**Background**

Sheet-metal shops join small flat steel parts with rows of resistance spot welds. An operator who slides the part under the electrodes by hand places the spots unevenly and keeps his hands near the weld. We need a pedestal spot welding machine with two powered horizontal axes that goes from spot to spot by itself inside a guard.

The first job is a stack of two steel blanks, each 420 x 253 x 1.5 mm. Near one long edge they have a 16.1 mm round hole and a 10.1 mm wide slot, 273 mm apart, with an 18 mm clearance hole between them.

**Goals**

- Weld field of 300 x 200 mm, with spots within 0.3 mm of their place.
- Axis speed of 250 mm/s; payload of 10 kg.
- Weld force up to 6.7 kN, adjustable down to 2 kN; weld current up to 20 kA.
- The work must not drag on an electrode between spots.
- At least 70 mm free above the work for loading by hand from the front.
- Worn electrodes are changed with hand tools, without taking the head apart.

**Constraints**

- 20 machines a year, at a middle price.
- Two shifts a day, indoors, in weld spatter.
- Supply: three-phase 400 V at up to 160 A, air at 6 bar, cooling water at 3 bar.
- At most 2.2 m wide, 2.2 m deep and 2.6 m high with the operator's panel in its working place. At most 1,200 kg, and liftable by crane.
- Nothing may move in the work space while the operator's hands can be in it. No second person may be able to reach in either.
- The upper electrode must not drop when the machine is stopped.

## Design

**Move the work and keep the current still**

Either the electrodes travel or the work does. A travelling head would carry its guide, its cylinder and a 20 kA conductor over 300 x 200 mm. I therefore fix the head in plan and put the work on an XY table. The copper strap then follows only the vertical stroke.

The lower electrode could ride on the table. But a spot 185 mm from the table's centre would load the X rails, 150 mm apart, with a couple of 6.7 kN x 185 / 150 = 8.3 kN. The lower conductor would also have to travel. Instead, a fixed copper horn reaches in under the work, and the weld force bypasses the slides. The price is height: the lower electrode, holder and water head need 207 mm under the work, so the work stands 229 mm above the fixture plate.

**Carrying 6.7 kN round the throat**

The electrodes stand 560 mm in front of a welded steel column. The lower horn is CuCr1Zr, 66 mm wide and 118 mm deep at its root. There it sees 6,700 N x 524 mm over a section modulus of 153,000 mm³, or 23 MPa before the tapped holes are counted. It bolts to a copper busbar. The upper two of the busbar's four M12 screws share about 6,700 x 554 / 174 = 21 kN, against 40 kN of preload each. Bars welded behind the column's front plate take this pull into a shelf and a rib. Above these screws the busbar thins from 30 to 12 mm, so that it gives before it loads the transformer's pad.

G10 laminate insulates the ram, the busbar's mounting and the fixture. Its creep limits the screws: 40 kN on about 770 mm² under each M12 bush flange is 52 MPa, so hardened thick washers spread the load.

**A short stroke for welding, a long one for loading**

A single-stroke air cylinder would travel 78 mm to reach the work at every spot. A double-stroke cylinder of 60 + 30 mm stays out by 60 mm between spots and needs only 21 mm for each weld. A servo press would control force better, but it doesn't suit a middle price. The 125 mm bore gives 12,270 mm² x 0.55 MPa = 6.7 kN at 5.5 bar.

The electrode stands 165 mm ahead of the ram, which puts 1.1 kN m into the guide. The 80 mm square ram runs between track rollers on two levels, 158 mm apart. Each loaded pair takes 7.0 kN. The 12 mm axles bend at about 3.5 kN x 10.5 mm / 170 mm³ = 220 MPa, so they are tempered 42CrMo4. Shims between the housing's halves set the rollers' preload.

**Letting the work settle onto the lower electrode**

On a rigid table the work would either drag on the lower electrode or hang above it. The table therefore floats 6 mm on four ball bushings and springs, and the work travels 3 mm above the lower tip. The springs hold the table up with about 4 x 3.1 N/mm x 40 mm = 500 N. The floating parts and a 10 kg payload weigh about 40 kg, or 390 N, so the table stays against its upper stops. The other 3 mm are for horn flex and tip wear.

**Two axes from one set of parts**

Belts would be cheaper, but they stretch and suffer more from any spatter that gets past a cover. Both axes use size 25 rails, 500 mm long, and a 16 x 5 ball screw coupled directly to a 400 W servo. At 3,000 rpm this gives 250 mm/s. Y moves about 110 kg, and the turning parts add about as much again: 2 m/s² needs 440 N, plus perhaps 50 N of friction. The motor gives 1.27 N m x 2π x 0.9 / 0.005 m = 1,430 N continuously, so it has much in hand.

Folded steel covers span the screws and rails. The carriages reach out beneath their skirts, and risers carry the next plate over them. Dowels set the rails, the screw supports and the squareness of X to Y. Both axes are level and need no brakes.

**Holding the blanks clear of the electrodes**

Two ledges carry the blanks' sides. Their inner faces stay at least 7 mm clear of the 16 mm electrode at the ends of X. A retracting pin fits the round hole and a smaller fixed pin the slot; a third pin only guides the blanks down. Three bought swing clamps turn away, so blanks go in from above.

**Keeping hands out**

A guard of 40 mm aluminium profile and polycarbonate closes the sides. The front stays open for loading, behind a 510 mm light curtain. Alone, the curtain would leave 335 mm open above it and 40 mm below. A cross rail with a fixed panel, and a bar on the sill, cut this to 12 and 15 mm.

The curtain stands 278 mm ahead of the foremost table, which a hand at 2 m/s crosses in 0.14 s. A guard 240 mm shallower would leave 0.02 s.

Motion also needs both palm buttons held. Releasing one, or breaking the beam, removes weld enable, vents the head and has the PLC brake the table. Drive torque goes 0.1 s later; if it went at once, the table would coast for half a second or more. Braking from 250 mm/s at 5 m/s² takes 0.05 s. With 110 kg on Y, and about as much again for the turning parts, it needs 1.1 kN of the motor's 1.43 kN. A pilot-operated check valve in the return port then holds the ram up.

**Shapes for twenty machines a year**

This volume pays for no moulds or dies. Column, arm and knee are mostly laser-cut S235, welded and stress-relieved; only their mating faces are milled afterwards. Table plates are cut from ground stock, and reamed where they take dowels. Guard, swing arm and pendant frame are sawn profiles, and the pendant's corners are printed in PA12.

Cylinder, transformer, inverter, rails, screws, drives, swivels and safety devices are bought.

**Leads, hoses and access**

Two drag chains with dividers carry the table's leads and air tubes. Water has three circuits, each with a balancing valve and a flow switch. The pendant's leads run inside its arm.

The knee is bolted and dowelled to the column first. The head guide goes on from the front, then cylinder and ram are lowered in together. The transformer slides in through the rear opening, which later serves for maintenance. Copper parts, axes, fixture, guard and cabinet follow. For lifting, a lug on the arm and the two front roof eyes surround the estimated centre of gravity, which lies ahead of the roof eyes.

**Check against the brief**

- Field: met, 300 x 200 mm of travel. On the first blank the last 10 mm of Y run past its rear edge.
- Spots within 0.3 mm: to be tested.
- Speed: met, 250 mm/s at rated motor speed.
- Payload: met, with about 100 N of spring force left at 10 kg.
- Force: 6.7 kN at 5.5 bar and 1.8 kN at 1.5 bar by piston area; to be confirmed at the electrodes.
- Current: the transformer is chosen for 24 kA; 20 kA at the tips is to be tested.
- No dragging: met for the first job. The blanks sag about 0.5 mm between the ledges, of 3 mm.
- Loading room: met, 78 mm.
- Electrode change: met, with a spanner on 14 mm flats.
- Volume: suited to 20 a year. Price: not costed.
- Two shifts in spatter: covers and wipers are fitted; life is to be tested.
- Supplies: a 160 A breaker and 5.5 bar fit the brief; the mains current during a weld and the water flow at 3 bar are to be tested.
- Size: met, about 1.84 x 2.19 x 2.31 m.
- Mass: estimated at about 1.0 t, to be weighed. The three-point lift is to be tested.
- Operator's hands: missed. Two-hand control and curtain stop the axes and the head, but a clamp or pin stroke already begun runs to its end. Before release, the air must be locked in at the clamp and pin cylinders; shut off at the valve island, the air in the long tubes would still drive the stroke on. The valves and pilot lines for this have to be worked out. Of the table's 0.14 s, braking leaves 0.09 s for curtain, safety controller and PLC; all stopping times are to be tested. If the PLC fails to brake, the table still coasts. That can't stay: the drives must give way to ones that brake by themselves on the safety controller's signal, and the risk assessment must cover what is left.
- Second person: missed. The guard has no roof, and an arm can reach in over its top at 1.85 m. The 50 mm gap under its bottom rails is also open: the moving X motor is about 0.67 m from it, where ISO 13857 asks for 0.85 m, so strips must close it. Before release, fixed panels must close the top; the head will be harder to get at. How they pass the head, its hoses and the lifting points, and how they come off for maintenance, has to be worked out. The model doesn't yet have this roof, the strips, the self-braking drives or the locking of the air.
- No drop when stopped: provided for by the check valve, to be tested.

Two more weak spots remain. Midway between the ledges, the thin blanks bow 3 mm under roughly 90 N, before the springs yield; there the sheet gives instead of the table. The springs' preload must be made adjustable to each job's weight, so that the table yields before the sheet has bowed that far. And the work's top lies at 1,196 mm, and the blanks' front edge 0.52 m behind the front of the button boxes, which is high and far for a short operator. The buyer has yet to be asked who will load the machine; a platform may be needed for the height, and the reach has to be tried on a mock-up.

design.py (build123d, millimetres) builds the pieces and their assembly, and ends with product, the parts list, where each made piece names the folder of its shop programs. Its other words: bodies: what moves as one, the first standing still; joins: how the copies of a body hold; joints: a tree, each at 0 in the pose drawn; after: joints that move first; holds_by: the pair that keeps a setting, or hand, or load; stops: copies that meet at the end of a range; couples: gears, screws, belts and cables; springs: their two ends; cables: drawn only; order: each copy with the way it comes from, and how far; show: about six seconds of the product at work; carries: the load of its use; yearly: how many are made in a year; spec: the ratings, loads, sizes and flows of such a product; drives: what moves each axis; tools: tool points with their payload; unit: two parts of one bought reducer or screw. Part 1 of 7:

FILE: design.py
"""XY axis spot welding machine: a pedestal resistance welder with a servo table, in a guard."""

import itertools
import math

from build123d import *


UP, DOWN, RIGHT, LEFT, BACK, FRONT = (0, 0, 1), (0, 0, -1), (1, 0, 0), (-1, 0, 0), (0, 1, 0), (0, -1, 0)
SIDES = (-1, 1)
CUT = Mode.SUBTRACT


def pm(half, middle=0):
    """The two values that lie half to each side of the middle."""
    return (middle - half, middle + half)


def row(count, pitch, middle=0):
    return tuple(middle + (k - (count - 1) / 2) * pitch for k in range(count))


def grid(*values):
    """Every point that takes one of the given values on each axis."""
    return list(itertools.product(*(v if isinstance(v, tuple) else (v,) for v in values)))


# Metric screws: pitch, tap drill, clearance hole, counterbore, cap head, hexagon key
PITCH = {3: 0.5, 4: 0.7, 5: 0.8, 6: 1, 8: 1.25, 10: 1.5, 12: 1.75, 16: 2, 20: 1.5}
TAP_DRILL = {3: 2.5, 4: 3.3, 5: 4.2, 6: 5, 8: 6.8, 10: 8.5, 12: 10.2, 16: 14, 20: 18.5}
CLEAR = {3: 3.4, 4: 4.5, 5: 5.5, 6: 6.6, 8: 9, 10: 11, 12: 13.5, 16: 17.5}
SINK_D = {4: 8.5, 5: 9.5, 6: 11, 8: 14, 10: 17.5, 12: 20}
HEAD_D = {3: 5.5, 4: 7, 5: 8.5, 6: 10, 8: 13, 10: 16, 12: 18, 16: 24}
KEY = {3: 2.5, 4: 3, 5: 4, 6: 5, 8: 6, 10: 8, 12: 10, 16: 14}
BUTTON_HEAD = {4: (7.6, 2.2, 2.5), 6: (10.5, 3.3, 4), 8: (14, 4.4, 5)}
WASHER = {6: (12, 6.4, 1.6), 8: (16, 8.4, 1.6), 10: (20, 10.5, 2), 12: (24, 13, 2.5), 16: (30, 17, 3)}  # ISO 7089
THICK_WASHER = {10: (28, 10.5, 4), 12: (35, 13, 5)}  # DIN 6340, hardened
CLINCH = {4: (5.4, 7.9, 2), 6: (8.7, 11, 4)}  # self-clinching nuts: hole, body and height
LEAD_IN, CABLE_BUSH_D, SMALL_WAY_D, LARGE_WAY_D, GROMMET_L = 0.4, 14, 24, 50, 12

# Guard: 40 x 40 profile, slot 8
PROFILE, SLOT_W, SLOT_LIP, SLOT_ROOM, SLOT_DEPTH = 40, 8.2, 4.5, 20, 12.3
HALF = PROFILE / 2
GUARD_W, GUARD_D, POST_L, FOOT_H, SILL_Z = 1030, 1290, 1800, 50, 905  # so deep that the table has 0.14 s to stop before a hand gets to it
GUARD_TOP = FOOT_H + POST_L
POST_X, INNER_POST_X = GUARD_W / 2 - HALF, 308
FRONT_Y, REAR_Y = HALF - GUARD_D, -HALF
RAIL_Z = (FOOT_H + HALF, SILL_Z, GUARD_TOP - HALF)
FRONT_RAIL_L, SIDE_RAIL_L, REAR_RAIL_L = GUARD_W - 2 * PROFILE, GUARD_D - 2 * PROFILE, POST_X - INNER_POST_X - PROFILE
REAR_RAIL_X = (POST_X + INNER_POST_X) / 2
LOWER_H, UPPER_H, FULL_H = RAIL_Z[1] - RAIL_Z[0] - PROFILE, RAIL_Z[2] - RAIL_Z[1] - PROFILE, POST_L - 2 * PROFILE
PANEL_T, PANEL_GAP, PANEL_SEAT = 5, 2, 13
CLIP_REACH, CLIP_INSET = 16, 20
PANEL_PORT_D, PANEL_PORT_Z = 70, 420  # cable way in the right rear panel
TIE_Z, SLEEVE_L = (500, 1240, 1400), 16
TOP_RAIL_SCREWS = (*row(5, 112, -112), 462)
COVER_W, COVER_D, COVER_H, COVER_Z, COVER_EDGE, SHEET_T = 89, 64, 530, 1220, 17, 1.5
COVER_SCREWS = row(4, 160)
LINTEL_Z = COVER_Z + COVER_H / 2 + 2 + HALF  # the front rail just above the curtain's covers
CURTAIN_W, CURTAIN_L, CURTAIN_Y, CURTAIN_SCREWS = 30, 510, 27, pm(250)
BOX_W, BOX_H, BOX_X, BOX_SCREWS, BOX_BRACKET_SCREWS, BRACKET_T = 90, 100, (-354, 236, 331), pm(34), pm(25), 3
BOX_Y, BOX_Z = -BOX_W / 2 - 4, 22
SILL_BAR, SILL_BAR_SCREWS, SILL_LEADS = (40, 25), row(3, 350), (BOX_X[0] + 62, BOX_X[1] - 62, BOX_X[2] + 62)

# Frame: y from the column's front face, z from the floor
COL_Y, COL_W, COL_TOP = -40, 544, 1856
COL_D, FRONT_T, WALL_T, ROOF_T, RIB_T = 800, 12, 6, 8, 10
COL_IN, WALL_TOP = COL_W / 2 - WALL_T, COL_TOP - ROOF_T
COLUMN_SCREWS = (pm(245), row(4, 100, 1665))
BASE_W, BASE_T, BASE_Y, BASE_R = 620, 25, (-450, 850), 25
ANCHORS = grid((-272, 0, 272), -345) + grid(pm(272), 825)
GUSSET_X, GUSSET_L, GUSSET_H, GUSSET_TOE, GUSSET_T = 200, 280, 150, 62, 15
SHELF_Z, SHELF_D, RIB_Z, RIB_D = 1160, 500, (944, 1580), 100
HORN_ANCHOR, ANCHOR_BOLT_Z = (260, 25, 50), 36
HATCH_W, HATCH_Z, HATCH_LAP = 440, (140, 1780), 30  # rear service opening
HATCH_SCREWS = (pm(236), row(4, 520, sum(HATCH_Z) / 2))
ARM_L, ARM_ROOT, NOSE_W, NOSE_T, CHEEK_T = 265, 208, 136, 22, 10
ARM_Z, ARM_ROOT_Z, ARM_FLOOR_Z = (1592, 1825), 1548, 1612
CHEEK_L, CHEEK_ANGLE = math.hypot(ARM_L, ARM_ROOT - NOSE_W / 2), math.degrees(math.atan2(ARM_ROOT - NOSE_W / 2, ARM_L))
CHEEK_HOSES = (105, (1715, 1655))
LUG, LUG_X, LUG_EYE = (15, 70, 70), -35, 26  # lifting lug ahead of the centre of gravity
PAD_X, PAD_W, PAD_T, PAD_Z = 192, 55, 20, (190, 640)
KNEE_W, KNEE_L, KNEE_Z, KNEE_T, DECK_W, DECK_T, FLANGE_W, FLANGE_T = 322, 945, (316, 542), 8, 400, 15, 440, 20
KNEE_ROOT = -PAD_T - FLANGE_T
DECK_SEAM_Y, REAR_DECK_T = -415, 12  # behind the bed the deck lies lower, clear of the facing cut
KNEE_BOLTS, KNEE_DOWEL_Z, KNEE_PORTS = (350, 425, 495), 388, (-875, (409, 444))
THROAT_W, THROAT_Z, THROAT_T = 426, (962, 1532), 6
THROAT_SCREWS = (pm(192), row(3, 255, 1247))
THROAT_HOSES = (pm(85), 1055)
LABEL_W, LABEL_H, LABEL_T = 80, 110, 0.5

# Weld loop
BAR_W, BUSBAR_T, BUSBAR_Z = 115, 30, (THROAT_Z[0], 1274)
NECK_T, NECK_Z = 12, (1160, 1218)
ANCHOR_Z = (RIB_Z[0], SHELF_Z - RIB_T - HORN_ANCHOR[2])
BUSBAR_BOLTS = (pm(38), tuple(z + ANCHOR_BOLT_Z for z in ANCHOR_Z))
LOWER_PAD_BOLTS, UPPER_PAD_BOLTS = (pm(24), (1230, 1260)), (pm(27), (1298, 1339))
TERMINAL_T, TERMINAL_Z, TERMINAL_STEP = 30, (1281, 1396), 1354
TERMINAL_PADS, TERMINAL_PAD_W = ((1218, 1272), (1283, 1353)), 100
TRANSFORMER, TRANSFORMER_Y, TRANSFORMER_BOLTS = (200, 420, 260), FRONT_T + HORN_ANCHOR[1] + 8, (pm(118), (100, 420))
SHUNT_T, SHUNT_R, SHUNT_LUG, SHUNT_BOLT_X, SHUNT_BOLT_Z, PLATEN_SHUNT_BOLTS = 12, 80, 40, pm(24), 1376, (pm(12), 78)
ELECTRODE_Y, TIP_Z, WORK_Z, WORK_T = -600, 1274, 1193, 1.5
WORK_LIFT = 3  # the work travels this far above the lower electrode, and the upper one presses it down
LOWER_TIP_Z = WORK_Z - WORK_LIFT
ELECTRODE_D, ELECTRODE_L, TIP_D, TAPER_D, TAPER_L, WATER_D, WATER_FLOOR = 16, 46, 8, 19, 25, 7, 10  # taper 1:10, ISO 1089 size 20, for 10 kN
SHANK_D, SHANK_COLLAR, ELECTRODE_BORE, FLATS, FLATS_Z = 20, 3, 9, 14, (30, 40)  # a spanner twists it out of its taper
HOLDER_D, UPPER_HOLDER_L, LOWER_HOLDER_L, TAPER_GAP, TAPER_SEAT = 25, 235, 104, 2, 30
HOLDER_Z = ELECTRODE_L + TAPER_GAP
WATER_HEAD_L, WATER_PORTS, BARB_D, BARB_L = 55, (10, 44), 10, 7  # M10 x 1
WATER_STUB, HOLDER_THREAD_L, RELIEF_D, RELIEF_W, TUBE_D, TUBE_WALL, TUBE_SEAT, TUBE_GAP = 17, 21, 9.6, 3, 5, 0.5, 36, 3
SEAL_CORD, SEAL_SEAT_D, SEAL_SEAT_L = 1.8, 12.5, 3  # O-ring in the relief, squeezed 19%
HORN_D, HORN_SEAT_D, HORN_Z, CAP_T, CAP_SCREWS, CAP_SINK, CLAMP_GAP = 66, 60, 1476, 22, pm(21.5), 8, 1
LOWER_HORN_Z, LOWER_HORN_ROOT, LOWER_HORN_BOLTS = 1084, 118, (pm(17), (-68, 18))
LOWER_HORN_L = COL_Y - THROAT_T - BUSBAR_T - ELECTRODE_Y - CLAMP_GAP
CLAMP_W, CLAMP_L, CLAMP_H, SADDLE_W, SADDLE_H, CLAMP_BOLTS = 120, 90, 56, 124, 36, (pm(50), pm(25))
RAM_BOLTS, RAM_DOWELS, CERAMIC_D, CERAMIC_L = (pm(29), pm(27)), pm(25), 10, 28
PLATEN_BOLTS = (CLAMP_BOLTS[0], pm(8))
PLATEN_W, PLATEN_Y, PLATEN_T, T_SLOTS, T_NECK, T_HEAD = 140, (-90, 100), 24, pm(31.5), (8, 8), (16, 7)
INSULATOR_T, CLAMP_GRIP = 4, 16
RAM_DOWEL_SEAT = (CERAMIC_L - INSULATOR_T) / 2
BUSH = {8: (11, 18, 3, 19), 10: (13, 28, 3, 15), 12: (15, 35, 4, 29)}  # sleeve, flange, flange thickness and sleeve length

# Head: about the ram's axis, z from the underside of the guide housing
HOUSING_W, HOUSING_D, HOUSING_H, HOUSING_WALL, HOUSING_BEVEL = 130, 88, 235, 14, 15
HEAD_PLATE_W, HEAD_PLATE_T, EAR_BOLTS = 186, 20, (pm(80), (25, 208))
HEAD_Y, HEAD_Z = COL_Y - ARM_L - NOSE_T - HEAD_PLATE_T - HOUSING_D, ARM_Z[0]
HORN_REACH = HEAD_Y - ELECTRODE_Y
RAM, RAM_L, STROKE, RETRACT = 80, 340, 90, 60
OPENING = TIP_Z - LOWER_TIP_Z  # the electrodes meet with stroke to spare for flex and wear
RAM_Z = HORN_Z + CLAMP_H + INSULATOR_T - HEAD_Z
LINER_T, RAM_PLAY, ROLLER_D, ROLLER_W, AXLE_D, SHIM_T = 3, 0.05, 32, 15, 12, 0.5
CHANNEL = RAM / 2 + RAM_PLAY + LINER_T
AXLE_Y, AXLE_Z, PLUG_L = (RAM + ROLLER_D) / 2, (28, 186), 6
HALF_BOLT_X, HALF_BOLT_Z, NOSE_BOLT_Z, HALF_DOWEL_D, HALF_DOWEL_Z = pm(54), (52, 215), (78, 160), 8, 118
HALF_DOWEL_SEAT, HEAD_DOWEL_D = 14, 10
HEAD_FLANGE, HEAD_FLANGE_BOLTS, RAM_WAY_D = (162, 190, 36), (pm(30), pm(81)), 116
BORE, BARREL_D, BARREL_L, END_CAP, END_CAP_T, WORK_BARREL_L, TIE_RODS, TIE_ROD_L = 125, 140, 158, 155, 36, 191, pm(64), 465
WORK_BARREL_Z = HOUSING_H + HEAD_FLANGE[2]
CYLINDER_Z = WORK_BARREL_Z + WORK_BARREL_L
CYLINDER_TOP = CYLINDER_Z + BARREL_L + 2 * END_CAP_T
ROD_D, ROD_THREAD, JOINT_L, PORT_D, TOP_PORT_X = 32, 20, 66, 21, -35  # M20 x 1.5 and G1/2
JOINT_WELL, PISTON_T, ROD_GLAND_T, SPIGOT_L = (50, 52), 34, 24, 5
JOINT_Z = RAM_Z + RAM_L - JOINT_WELL[1]
ROD_TIP = JOINT_Z + JOINT_L - 22 - CYLINDER_Z
GAUGE_BLOCK, GAUGE_BLOCK_Y, GAUGE_Z, GAUGE_BLOCK_SCREWS, GAUGE_SCREWS = (29, 18, 130), 78, 114, pm(19), (23, pm(57))
GAUGE_W, GAUGE_L, GAUGE_AT = 36, 160, (112, 84)
GAUGE_ARM_Z, GAUGE_ARM_SCREWS = -28, (pm(14), -19)
LAMP_AT = (20, -81)

# Table modules: x along the travel toward the motor, z from the plate that they stand on
MODULE_L, END_T, PLATE_T, SCREW_Z = 500, 12, 20, 35
PLINTH_W, PLINTH_H, PLINTH_SCREWS = 34, 20, pm(10)
DOWEL_D, DOWEL_L, PLINTH_DOWELS, SUPPORT_DOWELS, RISER_DOWELS, RISER_DOWEL_L = 6, 20, pm(180), pm(12), pm(112), 60  # the axes' datums
RAIL_W, RAIL_H, RAIL_SINK, RAIL_HOLES, BLOCK_W, BLOCK_H, BLOCK_HOLES = 23, 22, 9, row(8, 60), 48, 40, pm(17.5)  # profile rail 25
CARRIAGE_Z = PLINTH_H + BLOCK_H
LEAD, THREAD_L, SHOULDER_X = 5, 380, 176  # ball screw 16 x 5
NUT_X, NUT_HOUSING, NUT_D, NUT_HOUSING_SCREWS = -22, (40, 56, 47), 28, (pm(12), pm(21))
NUT_HOLES = [(19 * math.cos(math.radians(a)), 19 * math.sin(math.radians(a))) for a in (0, 45, 135, 180, 225, 315)]
SUPPORT_L, SUPPORT_W, SUPPORT_H, SUPPORT_SCREWS = 22, 64, 56, pm(23)
PAIR_W, BEARING_CAP, BEARING_CAP_T, BEARING_CAP_SCREWS, COLLAR_L = 16, 38, 5, pm(13.5), 7  # 7001 pair
PAIR_SEAT = PAIR_W - 0.2  # the pair stands proud, so that the cap clamps it
FIXED_X, FLOATING_X = SHOULDER_X + PAIR_SEAT - SUPPORT_L / 2, SHOULDER_X - THREAD_L - 6
MOTOR_W, MOTOR_L, MOTOR_PILOT, MOTOR_SCREWS = 60, 112, 50, pm(70 / 2 / math.sqrt(2))  # servo flange 60, bolt circle 70
COUPLING_X, COUPLING_CLAMPS = SHOULDER_X + 36, grid(-11, 4, (7, 28))
MOTOR_X = MODULE_L / 2 + END_T
BUFFER_L, BUFFER_Z = 10, CARRIAGE_Z + PLATE_T / 2
SWITCH_Y, SWITCH_SCREWS, FLAG_SCREWS, FLAG_W, OVERRUN = 41, pm(11), (pm(5), 47), 20, 1
TRAVEL = {"y": 200, "x": 300}
POSE = {"y": -75, "x": 0}
TRACK = {"y": 140, "x": 75}
CARRIAGE_L = {"y": 276, "x": 176}
CARRIAGE_W = {"y": 500, "x": 250}
END_W = {"y": 426, "x": 206}
END_H = {"y": 112, "x": 120}
RISER_T = {"y": 25, "x": 15}
RISER_H = {"y": 38, "x": 75}
RISER_SCREWS = {"y": row(3, 75), "x": row(3, 65)}
AXES = tuple(TRAVEL)
BLOCK_X = {a: pm(CARRIAGE_L[a] / 2 - 44) for a in AXES}
RISER_Y = {a: pm((CARRIAGE_W[a] - RISER_T[a]) / 2) for a in AXES}
BLOCK_DOWELS = {a: (BLOCK_X[a], TRACK[a] + (BLOCK_W + DOWEL_D) / 2) for a in AXES}  # the master rail's blocks lie against them
LIMIT = {a: (TRAVEL[a] + FLAG_W) / 2 + OVERRUN for a in AXES}  # trips past the travel and short of the buffers
SWITCH_X = {a: (NUT_X - LIMIT[a], NUT_X - LIMIT[a] + 40, NUT_X + LIMIT[a]) for a in AXES}
HOOD_SCREWS = {a: pm(END_W[a] / 2 - 30) for a in AXES}
END_SCREWS = {a: tuple(v + d for v in pm(TRACK[a]) for d in PLINTH_SCREWS) for a in AXES}
BED_W, BED_Y, BED_BOLTS, BED_PORT = 430, COL_Y - KNEE_L + MOTOR_X, (row(3, 200), pm(182)), (-180, 80)
DECK_BOLTS = [(v, BED_Y - COL_Y + u, 0) for u, v in grid(*BED_BOLTS)]
TAIL_SLOTS, TAIL_SLOT = pm(62), (26, 62)
TABLE_Y, SADDLE_Y = -760, (-176, 164)
SADDLE_Z = KNEE_Z[1] + 3 * PLATE_T + CARRIAGE_Z + RISER_H["y"]
TABLE = (560, 360, 15)
FLOAT_BASE, FLOAT_GAP, FLOAT, PILLARS, PILLAR_D = (420, 250, 10), 60, 6, (pm(180), pm(70)), 16  # the table rides on four springs
BUSHING_D, BUSHING_L, BUSHING_FLANGE, BUSHING_SCREWS = 28, 70, (48, 6), pm(38 / 2 / math.sqrt(2))  # ball bushing LMF16L, bolt circle 38
SPRING_D, SPRING_WIRE, SPRING_COILS, SPRING_FREE = 38, 3, 6, 100  # together 510 N against the stops
PILLAR_L = BUSHING_FLANGE[1] + FLOAT_BASE[2] + FLOAT_GAP + TABLE[2] - 1
FLOAT_Z = SADDLE_Z + CARRIAGE_Z + PLATE_T + RISER_H["x"] + FLOAT_BASE[2]
TABLE_Z = FLOAT_Z + FLOAT_GAP + TABLE[2]
CHAIN_W, CHAIN_H, CHAIN_END_L, CHAIN_TAB = {"y": 63, "x": 44}, 26, 30, 12
CHAIN_SCREWS = {a: pm(CHAIN_W[a] // 2 - 11) for a in AXES}
X_CHAIN_AT, X_CHAIN_RISE, X_CHAIN_RUNS = (20, -152), 120, (195, 125)  # where the bend begins, and the lower and upper run
Y_CHAIN_AT, Y_CHAIN_RISE, Y_CHAIN_RUNS = (252, -440), 200, (100, 175)
TRAY_Y, TRAY_W, TRAY_SCREWS = (-140, 220), 126, ((-100, 180), -24)
CHAIN_BRACKET_SCREWS = ((45, 78), X_CHAIN_RISE + 20)

# The piece that slips over a pair of dowels has one reamed hole, and one slot that points at it and takes up the error in their distance
PIN_SLOT_PLAY, PIN_SLOT_FLOAT = 0.02, 1  # across the slot, and each way along it
PIN_SLOTS = {  # its mouth, its way into the piece and the way it points; the dowel's diameter; its depth
    "plinth": ((PLINTH_DOWELS[0], 0, 0), UP, RIGHT, DOWEL_D, PLINTH_H),
    "support": ((0, SUPPORT_DOWELS[0], 0), UP, BACK, DOWEL_D, DOWEL_L / 2 + 2),
    "housing": ((HALF_BOLT_X[0], -SHIM_T, HALF_DOWEL_Z), FRONT, RIGHT, HALF_DOWEL_D, HALF_DOWEL_SEAT),
    "head plate": ((HALF_BOLT_X[0], 0, HALF_DOWEL_Z), BACK, RIGHT, HEAD_DOWEL_D, HEAD_PLATE_T),
    "nose": ((HALF_BOLT_X[0], 0, HALF_DOWEL_Z), BACK, RIGHT, HEAD_DOWEL_D, NOSE_T),
}

# Fixture: from the middle of its plate's top face
FIXTURE, FIXTURE_BOLTS, FIXTURE_DOWELS, FIXTURE_GRID = (470, 340, 20), (pm(220), pm(100)), pm(200), (row(7, 50), row(3, 50, 50))
FIXTURE_DOWEL_SEAT = 10
FIXTURE_Z = TABLE_Z + INSULATOR_T + FIXTURE[2]
REST_H, ROW_Y, STEM_W, STEM_T, STEM_SCREWS = WORK_Z - FIXTURE_Z, -65, 25, 20, pm(6.5)
CLAMP_POSTS, CLAMP_OFFSET, FLAG_H = ((-171, 1), (6, 1), (208, -1)), 46, 68  # x and the side that the cylinder is on
GRIPPER, GRIPPER_SCREWS, GRIPPER_SINK, GRIPPER_Z, GRIPPER_PLATE_T = (64, 44, 56), (pm(22), pm(16)), 15, 191, 8
CLAMP_AXIS_Y, CLAMP_ROD_D, CLAMP_LIFT, CLAMP_SWING = -6, 12, 16, 90  # the open fingers stand 4 clear of the work's edge
LEDGE, LEDGE_TIP, LEDGE_SCREWS = (12, 220, 42), 12, (-34, -23)
FINGER, FINGER_SCREWS, FINGER_Z = (42, 56, 16), pm(12), REST_H + 2 * WORK_T
GRIPPER_Y = ROW_Y - STEM_T / 2 - GRIPPER[1] / 2
PIN_X, PIN_D, PIN_H, PIN_STROKE, PIN_NOSE_D = (CLAMP_POSTS[1][0], -65), 16, 24, 25, 24
TAIL_PIN_X, TAIL_PIN_D, TAIL_PIN_H, PIN_PLAY = CLAMP_POSTS[2][0], 10, 8, 0.1
PIN_POST_X, PIN_POST_H, PIN_BRACKET_Z, PIN_BRACKET_H, PIN_BRACKET_SCREWS = -24, 196, 132, 24, (6, 18)
SENSOR_Z, LENS_AT = REST_H + WORK_T / 2, 16  # each sensor aims at the edge of one sheet
SENSOR_POST_AT, SENSOR_POST_H, AMPLIFIER_SCREWS, SENSOR_SCREWS = (-118, -142), 284, (172, 274), pm(9)
BRIDGE_POST_AT, BRIDGE_POST_H, BRIDGE, BRIDGE_SENSOR_X = (122, -142), 247, (100, 20, 16), -34
POSTS = [*((x, ROW_Y) for x, _ in CLAMP_POSTS), (PIN_POST_X, ROW_Y), SENSOR_POST_AT, BRIDGE_POST_AT]
JUNCTION, JUNCTION_AT, JUNCTION_SCREWS = (70, 50, 50), (-180, -142), pm(41)
DISTRIBUTOR, DISTRIBUTOR_AT, DISTRIBUTOR_SCREWS = (50, 28, 34), (185, -154), pm(19)
WORK_X, WORK_Y = (-195, 225), (ROW_Y - 13, 175)  # at the front end of Y it is clear of the electrodes

# Air and water, in the frame's coordinates
TANK_AT, TANK_D, TANK_L, TANK_Z, TANK_BOLTS = (55, 240), 320, 280, 189, (pm(90), pm(215))
EYES = (pm(190), (55, 740))
FRL_AT, FRL_SCREWS = (72, -150), (-32, pm(30))
VALVE_AT, VALVE_SCREWS = (-75, -130), pm(24)
ROOF_VALVES = ((-215, 170), (-150, 300))
ISLAND_AT, ISLAND_SCREWS, ISLAND_COILS, ROOF_PORT = (243, 130), pm(66), (pm(13.5), pm(42)), (225, 260)
MANIFOLD_AT, MANIFOLD_SCREWS, MANIFOLD_MAINS, MANIFOLD_BARBS = (620, 480), pm(80), pm(25), row(3, 40)  # below the port to the cabinet
WATER_TAILS, MAIN_L, WATER_VALVE_L = (9, 9, 14), 40, 56  # upper electrode, lower electrode, transformer
AIR_INLET_AT, AIR_INLET_SCREWS, DECK_PORT = (110, 1060), pm(28), (0, -60)

# Cabinet: x from the column's right wall, y from its middle, z from its floor
CAB_AT, CAB_D, CAB_W, CAB_H, CAB_T, CAB_LIP = (400, 657), 350, 700, 1164, 2, 22
DOOR_GAP, DOOR_D = 3, 22
DOOR_SEAL, SEAL_INSET = (8, 4.5), 5  # squeezed 33%
DOOR_X = CAB_D + DOOR_GAP + DOOR_D
CAB_BOLTS, CAB_PORT, CAB_PORT_AT = (pm(310), (60, 1110)), (160, 70), (170, 70)
GEAR_PLATE, GEAR_Z, GEAR_SCREWS = (570, 950, 3), 605, (pm(265), pm(455))  # passes the fans by 15 a side
GRILLE, GRILLE_CUT, GRILLE_X, GRILLE_Z, GRILLE_SCREWS = 172, 140, 256, (163, 940), pm(77)
GLAND_X, GLAND_Y, GLAND_D, MAINS_GLAND_AT, MAINS_GLAND_D = (270, 220), row(6, 45, -170), 20, (200, 280), 50
MAINS_D = 34
HINGE_AT, HINGE_Z = (CAB_D + DOOR_GAP / 2, CAB_W / 2 + 6), pm(490, CAB_H / 2)
LATCH_AT, LATCH_D, HANDLE_Z, HANDLE_SCREWS = (-300, 582), 22, 925, pm(28)
DOOR_PLATE, DOOR_PLATES = (160, 80), (-140, (705, 600))
STACK_AT, STACK_SCREWS, STACK_LEAN, STACK_KNUCKLE, STACK_STEM, TIER_D, TIER_H, TIER_RING = (250, -290), pm(24), -5, 48, 116, 56, 55, 8
GEAR = {  # place on the mounting plate; width, height and depth; screw size; terminals in a row
    "Weld inverter": ((110, -200), (300, 400, 230), 6, 5),
    "Main breaker": ((0, HANDLE_Z - GEAR_Z), (105, 165, 86), 4, 3),
    "Contactor": ((-115, 320), (45, 80, 90), 4, 3),
    "Power supply": ((-215, 320), (63, 125, 114), 4, 4),
    "PLC": ((185, 320), (150, 90, 83), 4, 12),
    "Y servo drive": ((-235, 90), (45, 160, 150), 4, 3),
    "X servo drive": ((-165, 90), (45, 160, 150), 4, 3),
    "Safety relay": ((-85, 110), (68, 100, 115), 4, 7),
    "Terminal row": ((-170, -200), (180, 50, 45), 4, 16),
}
BOARD, BOARD_AT, BOARD_HOLES, BOARD_HOLE_D, BOARD_LIFT = (100, 80, 1.6), (185, 140), (pm(45), pm(35)), 3.2, 8
BOARD_OUTPUTS, BOARD_INPUT, BOARD_SUPPLY, HEADER_TOP = grid(row(6, 12), -32), (-14, 32), (26, 32), 9.3  # its terminals

# Swing arm and pendant
SWIVEL_AT, ARM_REACH, ARM_ANGLE = (441, FRONT_Y + 45, 1895), 585, 8
ARM_RANGE, PENDANT_RANGE = (-150, 50), (-150, 150)
ARM_PLATE_X, ARM_PLATE_Y, ARM_PLATE_T = pm(70), (-65, 70), 15
ARM_PLATE_SCREWS = grid((-31, 14), FRONT_Y - SWIVEL_AT[1]) + grid(POST_X - SWIVEL_AT[0], (-5, 30))
SWIVEL_H, SWIVEL_FOOT_T, SWIVEL_SCREWS, CABLE_WAY_D = SWIVEL_AT[2] - GUARD_TOP - ARM_PLATE_T, 8, pm(52), 40
ELBOW_D, ELBOW_H, SOCKET, SLEEVE_W, STOP_R = 96, 98, (60, 120), 72, 41
BEAM, BEAM_WALL, BEAM_R, BEAM_Z, BEAM_SCREW_X = (50, 75), 4, 6, 46, 104
BEAM_BOLTS, BEAM_BOLT_SINK = (BEAM_SCREW_X, ARM_REACH - BEAM_SCREW_X), 6.5
COUPLING_H, COUPLING_SCREWS = 16, pm(21)
PENDANT, PENDANT_D, RIM_W, RIM_WALL, CORNER, CORNER_BEVEL = 426, 130, 53, 5, 58, 26
RIM_L, RIM_PORTS, RIM_GROOVE, BACK_SCREWS = PENDANT - 2 * CORNER, (pm(56), -36), 47, pm(110)
FACE_Y, FACE_T, BACK_T, CORNER_GRIP = -58.9, 3, 2, 8
SCREEN, SCREEN_Z, SCREEN_CUT, SCREEN_STUDS, GLASS = (240, 174), 27, (212, 146), (pm(113), pm(80)), (182, 98)
BUTTON_X, BUTTON_Z, BUTTON_D, BEZEL_T = row(5, 60), -105, 30, 3  # 30.5 mm holes, IEC 60947-5-1
GRIP_REACH, GRIP_Y, GRIP_Z, GRIP_H, GRIP_R, GRIP_D, GRIP_WALL, GRIP_SEAT, GRIP_SCREWS = 59, -30, 126, 52, 19, 25, 2, 30, pm(14)
TAG, TAG_HOLE, LOOP_R, LOOP_D, LOOP_TWIST = (62, 105, 0.5), 9, 26, 1.6, 18

# Where the sub-assemblies stand
COLUMN = Pos(0, COL_Y, 0)
LEFT_CHEEK = COLUMN * Pos(-NOSE_W / 2, -ARM_L, 0) * Rot(0, 0, CHEEK_ANGLE)
HEAD = Pos(0, HEAD_Y, HEAD_Z)
HORN = Pos(0, HEAD_Y, HORN_Z)
CYLINDER, GAUGE = HEAD * Pos(0, 0, CYLINDER_Z), HEAD * Pos(*GAUGE_AT, GAUGE_Z)
THROTTLE = CYLINDER * Pos(-END_CAP / 2, 0, END_CAP_T / 2)
AIR_ELBOWS = [HEAD * Pos(TOP_PORT_X, END_CAP / 2, CYLINDER_TOP - END_CAP_T / 2) * Rot(-90, 0, 0),  # retract stage; return
              HEAD * Pos(0, HEAD_FLANGE[1] / 2, HOUSING_H + HEAD_FLANGE[2] / 2) * Rot(-90, 0, 180)]
TANK, ISLAND = (COLUMN * Pos(*at, COL_TOP) for at in (TANK_AT, ISLAND_AT))
AIR_UNIT, HEAD_VALVE = (COLUMN * Pos(*at, ARM_Z[1]) for at in (FRL_AT, VALVE_AT))
RETRACT_VALVE, DUMP_VALVE = (COLUMN * Pos(*at, COL_TOP) for at in ROOF_VALVES)
SHUNT_FOOT, SHUNT_HEAD = COLUMN * Pos(0, -THROAT_T - TERMINAL_T, SHUNT_BOLT_Z), HORN * Pos(0, PLATEN_SHUNT_BOLTS[1], -SADDLE_H)
LOWER_HORN = Pos(0, COL_Y - THROAT_T - BUSBAR_T, LOWER_HORN_Z)
TIPS = [Pos(0, ELECTRODE_Y, TIP_Z), Pos(0, ELECTRODE_Y, LOWER_TIP_Z) * Rot(0, 0, -90) * Rot(180, 0, 0)]
WATER_HEADS = [tip * Pos(0, 0, HOLDER_Z + length) for tip, length in zip(TIPS, (UPPER_HOLDER_L, LOWER_HOLDER_L))]
HOLDER_CAPS = [Pos(0, ELECTRODE_Y - CLAMP_GAP, z) * Rot(90, 0, 0) for z in (HORN_Z, LOWER_HORN_Z)]
MODULE = {"y": Pos(0, BED_Y, KNEE_Z[1] + PLATE_T) * Rot(0, 0, 90), "x": Pos(0, TABLE_Y, SADDLE_Z)}
SLIDE = {a: MODULE[a] * Pos(POSE[a], 0, 0) for a in AXES}
SPINDLE = {a: MODULE[a] * Pos(0, 0, SCREW_Z) * Rot(0, 90, 0) for a in AXES}
X_CHAIN = MODULE["x"] * Pos(*X_CHAIN_AT, 0)
Y_CHAIN = Pos(*Y_CHAIN_AT, SADDLE_Z - PLATE_T - Y_CHAIN_RISE) * Rot(0, 0, -90)
CHAINS = {"y": (Y_CHAIN, Y_CHAIN_RISE, Y_CHAIN_RUNS), "x": (X_CHAIN, X_CHAIN_RISE, X_CHAIN_RUNS)}
CHAIN_ENDS = {a: [at * Pos(runs[0], 0, 0), at * Pos(runs[1], 0, rise) * Rot(180, 0, 0)] for a, (at, rise, runs) in CHAINS.items()}
TRAY = Pos(KNEE_W / 2, Y_CHAIN_AT[1], Y_CHAIN.position.Z)
FLOAT_TOP, TABLE_TOP, JIG = (Pos(0, TABLE_Y, z) for z in (FLOAT_Z, TABLE_Z, FIXTURE_Z))
BUSHINGS = [FLOAT_TOP * Pos(x, y, -FLOAT_BASE[2] - BUSHING_FLANGE[1]) for x, y in grid(*PILLARS)]
GRIPPERS = [JIG * Pos(x + side * CLAMP_OFFSET, GRIPPER_Y, GRIPPER_Z) for x, side in CLAMP_POSTS]
CLAMP_AXES = [at * Pos(0, CLAMP_AXIS_Y, 0) for at in GRIPPERS]
LEDGES = [JIG * Pos(x, ROW_Y + STEM_T / 2, REST_H) for x, _ in CLAMP_POSTS[::2]]
SENSORS = [JIG * Pos(SENSOR_POST_AT[0] + STEM_W / 2, SENSOR_POST_AT[1], SENSOR_Z) * Rot(0, 90, 0),
           JIG * Pos(BRIDGE_POST_AT[0] + BRIDGE_SENSOR_X, BRIDGE_POST_AT[1], BRIDGE_POST_H) * Rot(0, 180, 0)]
CABINET = Pos(COL_W / 2, *CAB_AT)
DOOR_PIVOT, LATCH_PIVOT = (list((CABINET * Pos(*p)).position) for p in ((*HINGE_AT, HINGE_Z[0]), (DOOR_X, *LATCH_AT)))
GEAR_FACE = CABINET * Pos(CAB_T + SLEEVE_L + GEAR_PLATE[2], 0, GEAR_Z) * Plane.YZ.location
GRILLES = [CABINET * Pos(GRILLE_X, s * CAB_W / 2, z) * Rot(-90 * s, 0, 90 + 90 * s) for s, z in zip(SIDES, GRILLE_Z)]
GLANDS = [CABINET * Pos(x, y, -CAB_T) * Rot(180, 0, 0) for x, y in grid(GLAND_X, GLAND_Y)]
MAINS_GLAND = CABINET * Pos(*MAINS_GLAND_AT, -CAB_T) * Rot(180, 0, 0)
AIR_INLET = COLUMN * Pos(-COL_W / 2, *AIR_INLET_AT)
EARTH_STUDS = [  # cabinet, door, and the column inside and outside
    CABINET * Pos(250, CAB_W / 2 - CAB_T, 120) * Rot(90, 0, 0), CABINET * Pos(DOOR_X - SHEET_T, 280, 260) * Rot(0, -90, 0),
    CABINET * Pos(-WALL_T, CAB_PORT_AT[0] + 130, CAB_PORT_AT[1] + 50) * Rot(0, -90, 0), COLUMN * Pos(COL_W / 2, 120, 250) * Rot(0, 90, 0)]
PLATE_EARTH_AT, GUARD_EARTH = (-170, -300), Pos(INNER_POST_X, 0, 250)
EARTH_LUGS = [GEAR_FACE * Pos(*PLATE_EARTH_AT, 0) * Rot(0, 0, 90), GUARD_EARTH * Plane.ZX.location]
STACK = CABINET * Pos(*STACK_AT, CAB_H + CAB_T)
TIERS = [STACK * Pos(0, 0, STACK_KNUCKLE) * Rot(0, STACK_LEAN, 0) * Pos(0, 0, STACK_STEM + k * TIER_H) for k in range(3)]
MANIFOLD = COLUMN * Pos(-COL_IN, *MANIFOLD_AT) * Plane.YZ.location
WATER_VALVES = [MANIFOLD * Pos(0, y, 12 - MAIN_L) * Rot(180, 0, 0) for y in MANIFOLD_MAINS]  # outside the left wall
CURTAINS = [Pos(s * POST_X, FRONT_Y, COVER_Z) * Rot(0, 90 + 90 * s, 0) for s in SIDES]
BOX_BRACKETS = [Pos(x, -GUARD_D, SILL_Z) for x in BOX_X]
BOXES = [at * Pos(0, BOX_Y, BOX_Z) for at in BOX_BRACKETS]
SILL_TOP = Pos(0, FRONT_Y, SILL_Z + HALF)
SWIVEL = Pos(*SWIVEL_AT)
ARM = SWIVEL * Rot(0, 0, ARM_ANGLE)
HANGER = Pos((ARM * Pos(ARM_REACH, 0, 0)).position)
CONSOLE = HANGER * Pos(0, 0, -COUPLING_H - PENDANT / 2)
RIMS = [CONSOLE * Rot(0, 90 * k, 0) * Pos(0, 0, PENDANT / 2) for k in range(4)]  # top, right, bottom, left
FACE = CONSOLE * Pos(0, FACE_Y, 0) * Rot(90, 0, 0)
BUTTONS = [FACE * Pos(x, BUTTON_Z, 0) for x in BUTTON_X]
TAG_LOOP = BUTTONS[4] * Pos(0, 17 + LOOP_D / 2 - LOOP_R, 11)
GROMMETS = {  # the plate that each sits in, and its place
    "Small grommet": [*(("Left cheek-1", LEFT_CHEEK * Pos(*p) * Rot(0, 90, 0)) for p in grid(-CHEEK_T, *CHEEK_HOSES)),
                      *(("Column front-1", COLUMN * Pos(x, FRONT_T, THROAT_HOSES[1]) * Rot(90, 0, 0)) for x in THROAT_HOSES[0]),
                      *(("Knee side-2", COLUMN * Pos(*p) * Rot(0, -90, 0)) for p in grid(KNEE_W / 2, *KNEE_PORTS)),
                      ("Arm plate-1", SWIVEL * Pos(0, 0, -SWIVEL_H - ARM_PLATE_T)), ("Top rim-1", RIMS[0] * Pos(0, 0, -RIM_WALL))],
    "Large grommet": [("Arm deck-1", COLUMN * Pos(*DECK_PORT, ARM_Z[1]) * Rot(180, 0, 0)), ("Column roof-1", COLUMN * Pos(*ROOF_PORT, COL_TOP) * Rot(180, 0, 0)),
                      ("Bed plate-1", MODULE["y"] * Pos(*BED_PORT, 0) * Rot(180, 0, 0))],
}
RAILS = {
    "Front rail": (FRONT_RAIL_L, [Pos(0, FRONT_Y, z) * Rot(0, 90, 0) for z in (*RAIL_Z, LINTEL_Z)]),
    "Side rail": (SIDE_RAIL_L, [Pos(x, -GUARD_D / 2, z) * Rot(90, 0, 0) for z in RAIL_Z for x in pm(POST_X)]),
    "Rear rail": (REAR_RAIL_L, [Pos(x, REAR_Y, z) * Rot(0, 90, 0) for z in RAIL_Z[::2] for x in pm(REAR_RAIL_X)]),
}
LOWER_Z, UPPER_Z, FULL_Z = (RAIL_Z[0] + RAIL_Z[1]) / 2, (RAIL_Z[1] + RAIL_Z[2]) / 2, (RAIL_Z[0] + RAIL_Z[2]) / 2
OPENINGS = {  # width, height, and the middle of each opening with y pointing into the guard
    "Front panel": (FRONT_RAIL_L, LOWER_H, [Pos(0, FRONT_Y, LOWER_Z)]),
    "Upper front panel": (FRONT_RAIL_L, RAIL_Z[2] - LINTEL_Z - PROFILE, [Pos(0, FRONT_Y, (RAIL_Z[2] + LINTEL_Z) / 2)]),
    "Lower side panel": (SIDE_RAIL_L, LOWER_H, [Pos(s * POST_X, -GUARD_D / 2, LOWER_Z) * Rot(0, 0, 90 * s) for s in SIDES]),
    "Upper side panel": (SIDE_RAIL_L, UPPER_H, [Pos(s * POST_X, -GUARD_D / 2, UPPER_Z) * Rot(0, 0, 90 * s) for s in SIDES]),
    "Rear panel": (REAR_RAIL_L, FULL_H, [Pos(REAR_RAIL_X, REAR_Y, FULL_Z) * Rot(0, 0, 180)]),
    "Blind panel": (REAR_RAIL_L, FULL_H, [Pos(-REAR_RAIL_X, REAR_Y, FULL_Z) * Rot(0, 0, 180)]),
}


# ---------------------------------------------------------------- Features


def block(x, y, z, mode=Mode.ADD):
    """A box that spans x, y and z."""
    with Locations((min(x), min(y), min(z))):
        Box(*(abs(b - a) for a, b in (x, y, z)), align=Align.MIN, mode=mode)


def boss(points, way, d, length, mode=Mode.ADD):
    """A cylinder from each point along way."""
    with Locations(*[Plane(p, z_dir=way).location for p in points]):
        Cylinder(d / 2, length, align=(Align.CENTER, Align.CENTER, Align.MIN), mode=mode)


def disc(d, z0, z1, mode=Mode.ADD):
    boss([(0, 0, z0)], UP, d, z1 - z0, mode)


def drill(points, way, d, depth):
    boss(points, way, d, depth, CUT)


def tap(points, way, size, depth):
    """A blind thread, drilled three pitches deeper."""
    drill(points, way, size, depth)
    drill(points, way, TAP_DRILL[size], depth + 3 * PITCH[size])


def sink(points, way, size, through, depth=None):
    """A clearance hole, counterbored for a cap screw's head."""
    drill(points, way, CLEAR[size], through)
    drill(points, way, SINK_D[size], depth or size + 1)


def washer_sink(points, way, size, through):
    """A clearance hole, counterbored for a cap screw's head on its washer."""
    drill(points, way, CLEAR[size], through)
    drill(points, way, WASHER[size][0] + 1, washer_depth(size))


def washer_depth(size):
    return size + WASHER[size][2] + 0.5


def seat(points, way, d, depth):
    """A fitting bore with a lead-in."""
    drill(points, way, d, depth)
    with Locations(*[Plane(p, z_dir=way).location for p in points]):
        Cone(d / 2 + LEAD_IN, d / 2, LEAD_IN, align=(Align.CENTER, Align.CENTER, Align.MIN), mode=CUT)


def pin_slot(name):
    """A dowel's slot with a lead-in."""
    mouth, way, along, d, depth = PIN_SLOTS[name]
    for width, amount, taper in ((d + PIN_SLOT_PLAY, depth, 0), (d + PIN_SLOT_PLAY + 2 * LEAD_IN, LEAD_IN, 45)):
        with BuildSketch(Plane(mouth, along, way)) as sketch:
            SlotCenterToCenter(2 * PIN_SLOT_FLOAT, width)
        extrude(sketch.sketch, amount=amount, taper=taper, mode=CUT)


def outline(*corners):
    """A sketch through corners (x, y), or (x, y, radius) where they are rounded."""
    with BuildSketch() as sketch:
        with BuildLine():
            Polyline(*[c[:2] for c in corners], close=True)
        make_face()
        for radius in sorted({c[2] for c in corners if len(c) > 2}):
            spots = [Vector(c[:2]) for c in corners if c[2:] == (radius,)]
            fillet([v for v in sketch.vertices() if any((Vector(v) - s).length < 1e-4 for s in spots)], radius)
    return sketch.sketch


def folded(t, *path):
    """The section of a sheet that lies to the left of a path with square corners, bent at a radius of t."""
    points = [Vector(p) for p in path]
    lefts = [Vector(UP).cross(b - a).normalized() * t for a, b in zip(points, points[1:])]
    near, far = [], []
    for p, before, after in zip(points, [Vector(), *lefts], [*lefts, Vector()]):
        q, turn = p + before + after, before.cross(after).Z
        near.append((p.X, p.Y, 2 * t if turn > 0 else t) if turn else (p.X, p.Y))
        far.append((q.X, q.Y, t if turn > 0 else 2 * t) if turn else (q.X, q.Y))
    return outline(*near, *far[::-1])


def window(x, y, radius=0, mode=Mode.ADD):
    """A rectangle of a sketch that spans x and y."""
    with Locations((sum(x) / 2, sum(y) / 2)):
        if radius:
            RectangleRounded(abs(x[1] - x[0]), abs(y[1] - y[0]), radius, mode=mode)
        else:
            Rectangle(abs(x[1] - x[0]), abs(y[1] - y[0]), mode=mode)


def turned(*corners, mode=Mode.ADD):
    """A body of revolution about z through corners (r, z)."""
    revolve((Plane.XZ * outline(*corners)).faces(), Axis.Z, mode=mode)


def hexagon(flats, z0, z1, mode=Mode.ADD):
    with BuildSketch(Plane.XY.offset(z0)) as sketch:
        RegularPolygon(flats / 2, 6, major_radius=False)
    extrude(sketch.sketch, amount=z1 - z0, mode=mode)


# ---------------------------------------------------------------- Frame and knee


def make_base_plate():
    with BuildPart() as plate:
        with BuildSketch():
            window(pm(BASE_W / 2), BASE_Y, BASE_R)
            window(pm(COL_IN - 14), (32, COL_D - 22), 30, CUT)
        extrude(amount=BASE_T)
        drill([(x, y, BASE_T) for x, y in ANCHORS], DOWN, 18, BASE_T)
    return plate.part


def make_column_front():
    with BuildPart() as plate:
        with BuildSketch(Plane.XZ):
            window(pm(COL_W / 2), (BASE_T, WALL_TOP))
            window(pm(TERMINAL_PAD_W / 2 + 10), (TERMINAL_PADS[0][0] - 6, TERMINAL_PADS[1][1] + 10), 6, CUT)
            window(pm(130), (ARM_FLOOR_Z + 20, ARM_Z[1] - 35), 20, CUT)  # way into the arm
        extrude(amount=-FRONT_T)
        for (x, z), d in ((THROAT_SCREWS, 6), (COLUMN_SCREWS, 6), (BUSBAR_BOLTS, CLEAR[12]), (THROAT_HOSES, SMALL_WAY_D)):
            drill(grid(x, 0, z), BACK, d, FRONT_T)
    return plate.part


def column_wall():
    with BuildPart() as plate:
        with BuildSketch(Plane.YZ):
            window((FRONT_T, COL_D - WALL_T), (BASE_T, WALL_TOP))
        extrude(amount=WALL_T)
        drill(grid(0, REAR_Y - COL_Y, TIE_Z), RIGHT, CLEAR[6], WALL_T)
    return plate.part


def make_left_wall():
    y, z = MANIFOLD_AT
    with BuildPart() as plate:
        add(column_wall())
        drill([(0, y + d, z) for d in MANIFOLD_SCREWS], RIGHT, CLEAR[6], WALL_T)
        drill([(0, y, z + d) for d in MANIFOLD_MAINS], RIGHT, 24, WALL_T)
        drill([(0, AIR_INLET_AT[0] + d, AIR_INLET_AT[1]) for d in AIR_INLET_SCREWS], RIGHT, 6, WALL_T)
    return plate.part


def make_right_wall():
    y, z = CAB_AT[0] - COL_Y, CAB_AT[1]
    with BuildPart() as plate:
        add(column_wall())
        with BuildSketch(Plane.YZ):
            window(pm(CAB_PORT[0] / 2, y + CAB_PORT_AT[0]), pm(CAB_PORT[1] / 2, z + CAB_PORT_AT[1]), 20)
        extrude(amount=WALL_T, mode=CUT)
        drill([(0, y + u, z + v) for u, v in grid(*CAB_BOLTS)], RIGHT, CLEAR[8], WALL_T)
        drill([(0, y + u, z + GEAR_Z + v) for u, v in grid(*GEAR_SCREWS)], RIGHT, 8, WALL_T)
    return plate.part


def make_column_back():
    with BuildPart() as plate:
        with BuildSketch(Plane.XZ):
            window(pm(COL_W / 2), (BASE_T, WALL_TOP))
            window(pm(HATCH_W / 2), HATCH_Z, 20, CUT)
        extrude(amount=WALL_T)
        drill(grid(HATCH_SCREWS[0], 0, HATCH_SCREWS[1]), FRONT, 6, WALL_T)
    return plate.part


def make_rear_cover():
    with BuildPart() as cover:
        with BuildSketch(Plane.XZ):
            window(pm(HATCH_W / 2 + HATCH_LAP), (HATCH_Z[0] - HATCH_LAP, HATCH_Z[1] + HATCH_LAP), 10)
            with Locations(grid(pm(80), row(5, 20, 320) + row(5, 20, 1560))):  # vents
                SlotOverall(120, 6, mode=CUT)
        extrude(amount=-SHEET_T)
        drill(grid(HATCH_SCREWS[0], 0, HATCH_SCREWS[1]), BACK, CLEAR[6], SHEET_T)
    return cover.part


def make_column_roof():
    with BuildPart() as plate:
        with BuildSketch():
            window(pm(COL_W / 2), (0, COL_D))
        extrude(amount=-ROOF_T)
        drill([(TANK_AT[0] + x, TANK_AT[1] + y, 0) for x, y in grid(*TANK_BOLTS)], DOWN, 8, ROOF_T)
        drill([(ISLAND_AT[0], ISLAND_AT[1] + y, 0) for y in ISLAND_SCREWS], DOWN, 4, ROOF_T)
        drill([(x + d, y, 0) for x, y in ROOF_VALVES for d in VALVE_SCREWS], DOWN, 4, ROOF_T)
        drill(grid(*EYES, 0), DOWN, CLEAR[16], ROOF_T)
        drill(grid(*ROOF_PORT, 0), DOWN, LARGE_WAY_D, ROOF_T)
    return plate.part


def make_shelf():
    with BuildPart() as plate:
        with BuildSketch():
            window(pm(COL_IN), (FRONT_T, SHELF_D))
            window(pm(80), (140, SHELF_D - 80), 20, CUT)
        extrude(amount=-RIB_T)
        drill(grid(*TRANSFORMER_BOLTS, 0), DOWN, 10, RIB_T)
    return plate.part


def make_column_rib():
    with BuildPart() as plate:
        with BuildSketch():
            window(pm(COL_IN), (FRONT_T, FRONT_T + RIB_D))
        extrude(amount=-RIB_T)
    return plate.part


def make_horn_anchor():
    """Takes the pull of the busbar's bolts into the shelf and the rib."""
    w, t, h = HORN_ANCHOR
    with BuildPart() as bar:
        block(pm(w / 2), (0, t), (0, h))
        drill(grid(BUSBAR_BOLTS[0], 0, ANCHOR_BOLT_Z), BACK, 12, t)
    return bar.part


def make_gusset():
    with BuildPart() as plate:
        with BuildSketch(Plane.YZ):
            add(outline((0, 0), (0, GUSSET_H), (-40, GUSSET_H), (-GUSSET_L, GUSSET_TOE, 20), (-GUSSET_L, 0)))
        extrude(amount=GUSSET_T / 2, both=True)
    return plate.part


def make_knee_pad():
    with BuildPart() as pad:
        block(pm(PAD_W / 2), (-PAD_T, 0), PAD_Z)
        drill(grid(0, -PAD_T, KNEE_BOLTS), BACK, 16, PAD_T)
        seat(grid(0, -PAD_T, KNEE_DOWEL_Z), BACK, 10, PAD_T)
    return pad.part


def make_right_cheek():
    start = CHEEK_T * math.tan(math.radians(CHEEK_ANGLE))  # its outer edge meets the nose
    with BuildPart() as plate:
        with BuildSketch(Plane.YZ):
            add(outline((start, ARM_Z[0] + 10), (CHEEK_L, ARM_ROOT_Z, 20), (CHEEK_L, COL_TOP - ROOF_T, 20), (start, ARM_Z[1])))
        extrude(amount=CHEEK_T / 2, both=True)
    return plate.part


def make_left_cheek():
    with BuildPart() as plate:
        add(make_right_cheek())
        drill(grid(-CHEEK_T / 2, *CHEEK_HOSES), RIGHT, SMALL_WAY_D, CHEEK_T)
    return plate.part


def make_arm_floor():
    with BuildPart() as plate:
        with BuildSketch():
            add(outline((-ARM_ROOT, 0), (-NOSE_W / 2, -ARM_L), (NOSE_W / 2, -ARM_L), (ARM_ROOT, 0)))
        extrude(amount=-ROOF_T)
    return plate.part

def make_arm_deck():
    with BuildPart() as plate:
        add(make_arm_floor())
        drill([(FRL_AT[0] + x, FRL_AT[1] + y, 0) for x, y in grid(*FRL_SCREWS)], DOWN, 6, ROOF_T)
        drill([(VALVE_AT[0] + x, VALVE_AT[1], 0) for x in VALVE_SCREWS], DOWN, 4, ROOF_T)
        drill([(*DECK_PORT, 0)], DOWN, LARGE_WAY_D, ROOF_T)
    return plate.part


def make_arm_nose():
    with BuildPart() as plate:
        block(pm(HEAD_PLATE_W / 2), (0, NOSE_T), (0, ARM_Z[1] - ARM_Z[0]))
        drill(grid(EAR_BOLTS[0], 0, EAR_BOLTS[1]), BACK, 10, NOSE_T)
        seat(grid(HALF_BOLT_X[1], 0, HALF_DOWEL_Z), BACK, HEAD_DOWEL_D, NOSE_T)
        pin_slot("nose")
    return plate.part


def make_lifting_lug():
    """With the two front eye bolts it makes a three-leg sling that surrounds the centre of gravity."""
    t, length, h = LUG
    with BuildPart() as lug:
        with BuildSketch(Plane.YZ):
            add(outline((0, 0), (length, 0), (length, h, 30), (0, h, 30)))
        extrude(amount=t / 2, both=True)
        drill([(-t / 2, length / 2, h / 2)], RIGHT, LUG_EYE, t)
    return lug.part


def make_knee_flange():
    with BuildPart() as plate:
        block(pm(FLANGE_W / 2), (KNEE_ROOT, -PAD_T), KNEE_Z)
        drill(grid(pm(PAD_X), KNEE_ROOT, KNEE_BOLTS), BACK, CLEAR[16], FLANGE_T)
        seat(grid(pm(PAD_X), -PAD_T, KNEE_DOWEL_Z), FRONT, 10, FLANGE_T)
        drill(grid(0, KNEE_ROOT, KNEE_BOLTS[1]), BACK, 140, FLANGE_T)
    return plate.part


def make_knee_side():
    with BuildPart() as plate:
        block(pm(KNEE_T / 2), (KNEE_T - KNEE_L, KNEE_ROOT), (KNEE_Z[0], KNEE_Z[1] - DECK_T))
        drill(grid(-KNEE_T / 2, *KNEE_PORTS), RIGHT, SMALL_WAY_D, KNEE_T)
        drill([(-KNEE_T / 2, TRAY.position.Y - COL_Y + y, TRAY.position.Z + z) for y, z in grid(*TRAY_SCREWS)], RIGHT, 6, KNEE_T)
    return plate.part


def make_knee_front():
    with BuildPart() as plate:
        block(pm(KNEE_W / 2), (0, KNEE_T), (0, KNEE_Z[1] - DECK_T - KNEE_Z[0]))
    return plate.part


def make_knee_deck():
    with BuildPart() as plate:
        with BuildSketch():
            window(pm(DECK_W / 2), (-KNEE_L, DECK_SEAM_Y))
            window(pm(135), (45 - KNEE_L, DECK_SEAM_Y - 45), 30, CUT)
        extrude(amount=-DECK_T)
        drill(DECK_BOLTS, DOWN, 10, DECK_T)
    return plate.part


def make_rear_deck():
    with BuildPart() as plate:
        with BuildSketch():
            window(pm(DECK_W / 2), (DECK_SEAM_Y, KNEE_ROOT))
            window(pm(135), (DECK_SEAM_Y + 20, KNEE_ROOT - 60), 30, CUT)
        extrude(amount=REAR_DECK_T)
    return plate.part


def make_throat_plate():
    with BuildPart() as plate:
        with BuildSketch(Plane.XZ):
            window(pm(THROAT_W / 2), THROAT_Z, 6)
            window(pm(TERMINAL_PAD_W / 2 + 3), (TERMINAL_PADS[0][0] - 3, TERMINAL_PADS[1][1] + 3), 6, CUT)
        extrude(amount=THROAT_T)
        for (x, z), d in ((THROAT_SCREWS, CLEAR[6]), (BUSBAR_BOLTS, CLEAR[12]), (THROAT_HOSES, SMALL_WAY_D)):
            drill(grid(x, 0, z), FRONT, d, THROAT_T)
    return plate.part


def make_warning_plate():
    with BuildPart() as plate:
        with BuildSketch(Plane.XZ):
            RectangleRounded(LABEL_W, LABEL_H, 4)
        extrude(amount=LABEL_T)
    return plate.part


# ---------------------------------------------------------------- Weld loop


def make_terminal_block():
    with BuildPart() as terminal:
        block(pm(BAR_W / 2), (-TERMINAL_T, 0), TERMINAL_Z)
        block(pm(BAR_W / 2), (-TERMINAL_T, SHUNT_T - TERMINAL_T), (TERMINAL_STEP, TERMINAL_Z[1]), CUT)
        washer_sink(grid(UPPER_PAD_BOLTS[0], -TERMINAL_T, UPPER_PAD_BOLTS[1]), BACK, 10, TERMINAL_T)
        drill(grid(SHUNT_BOLT_X, 0, SHUNT_BOLT_Z), FRONT, 10, TERMINAL_T)
    return terminal.part
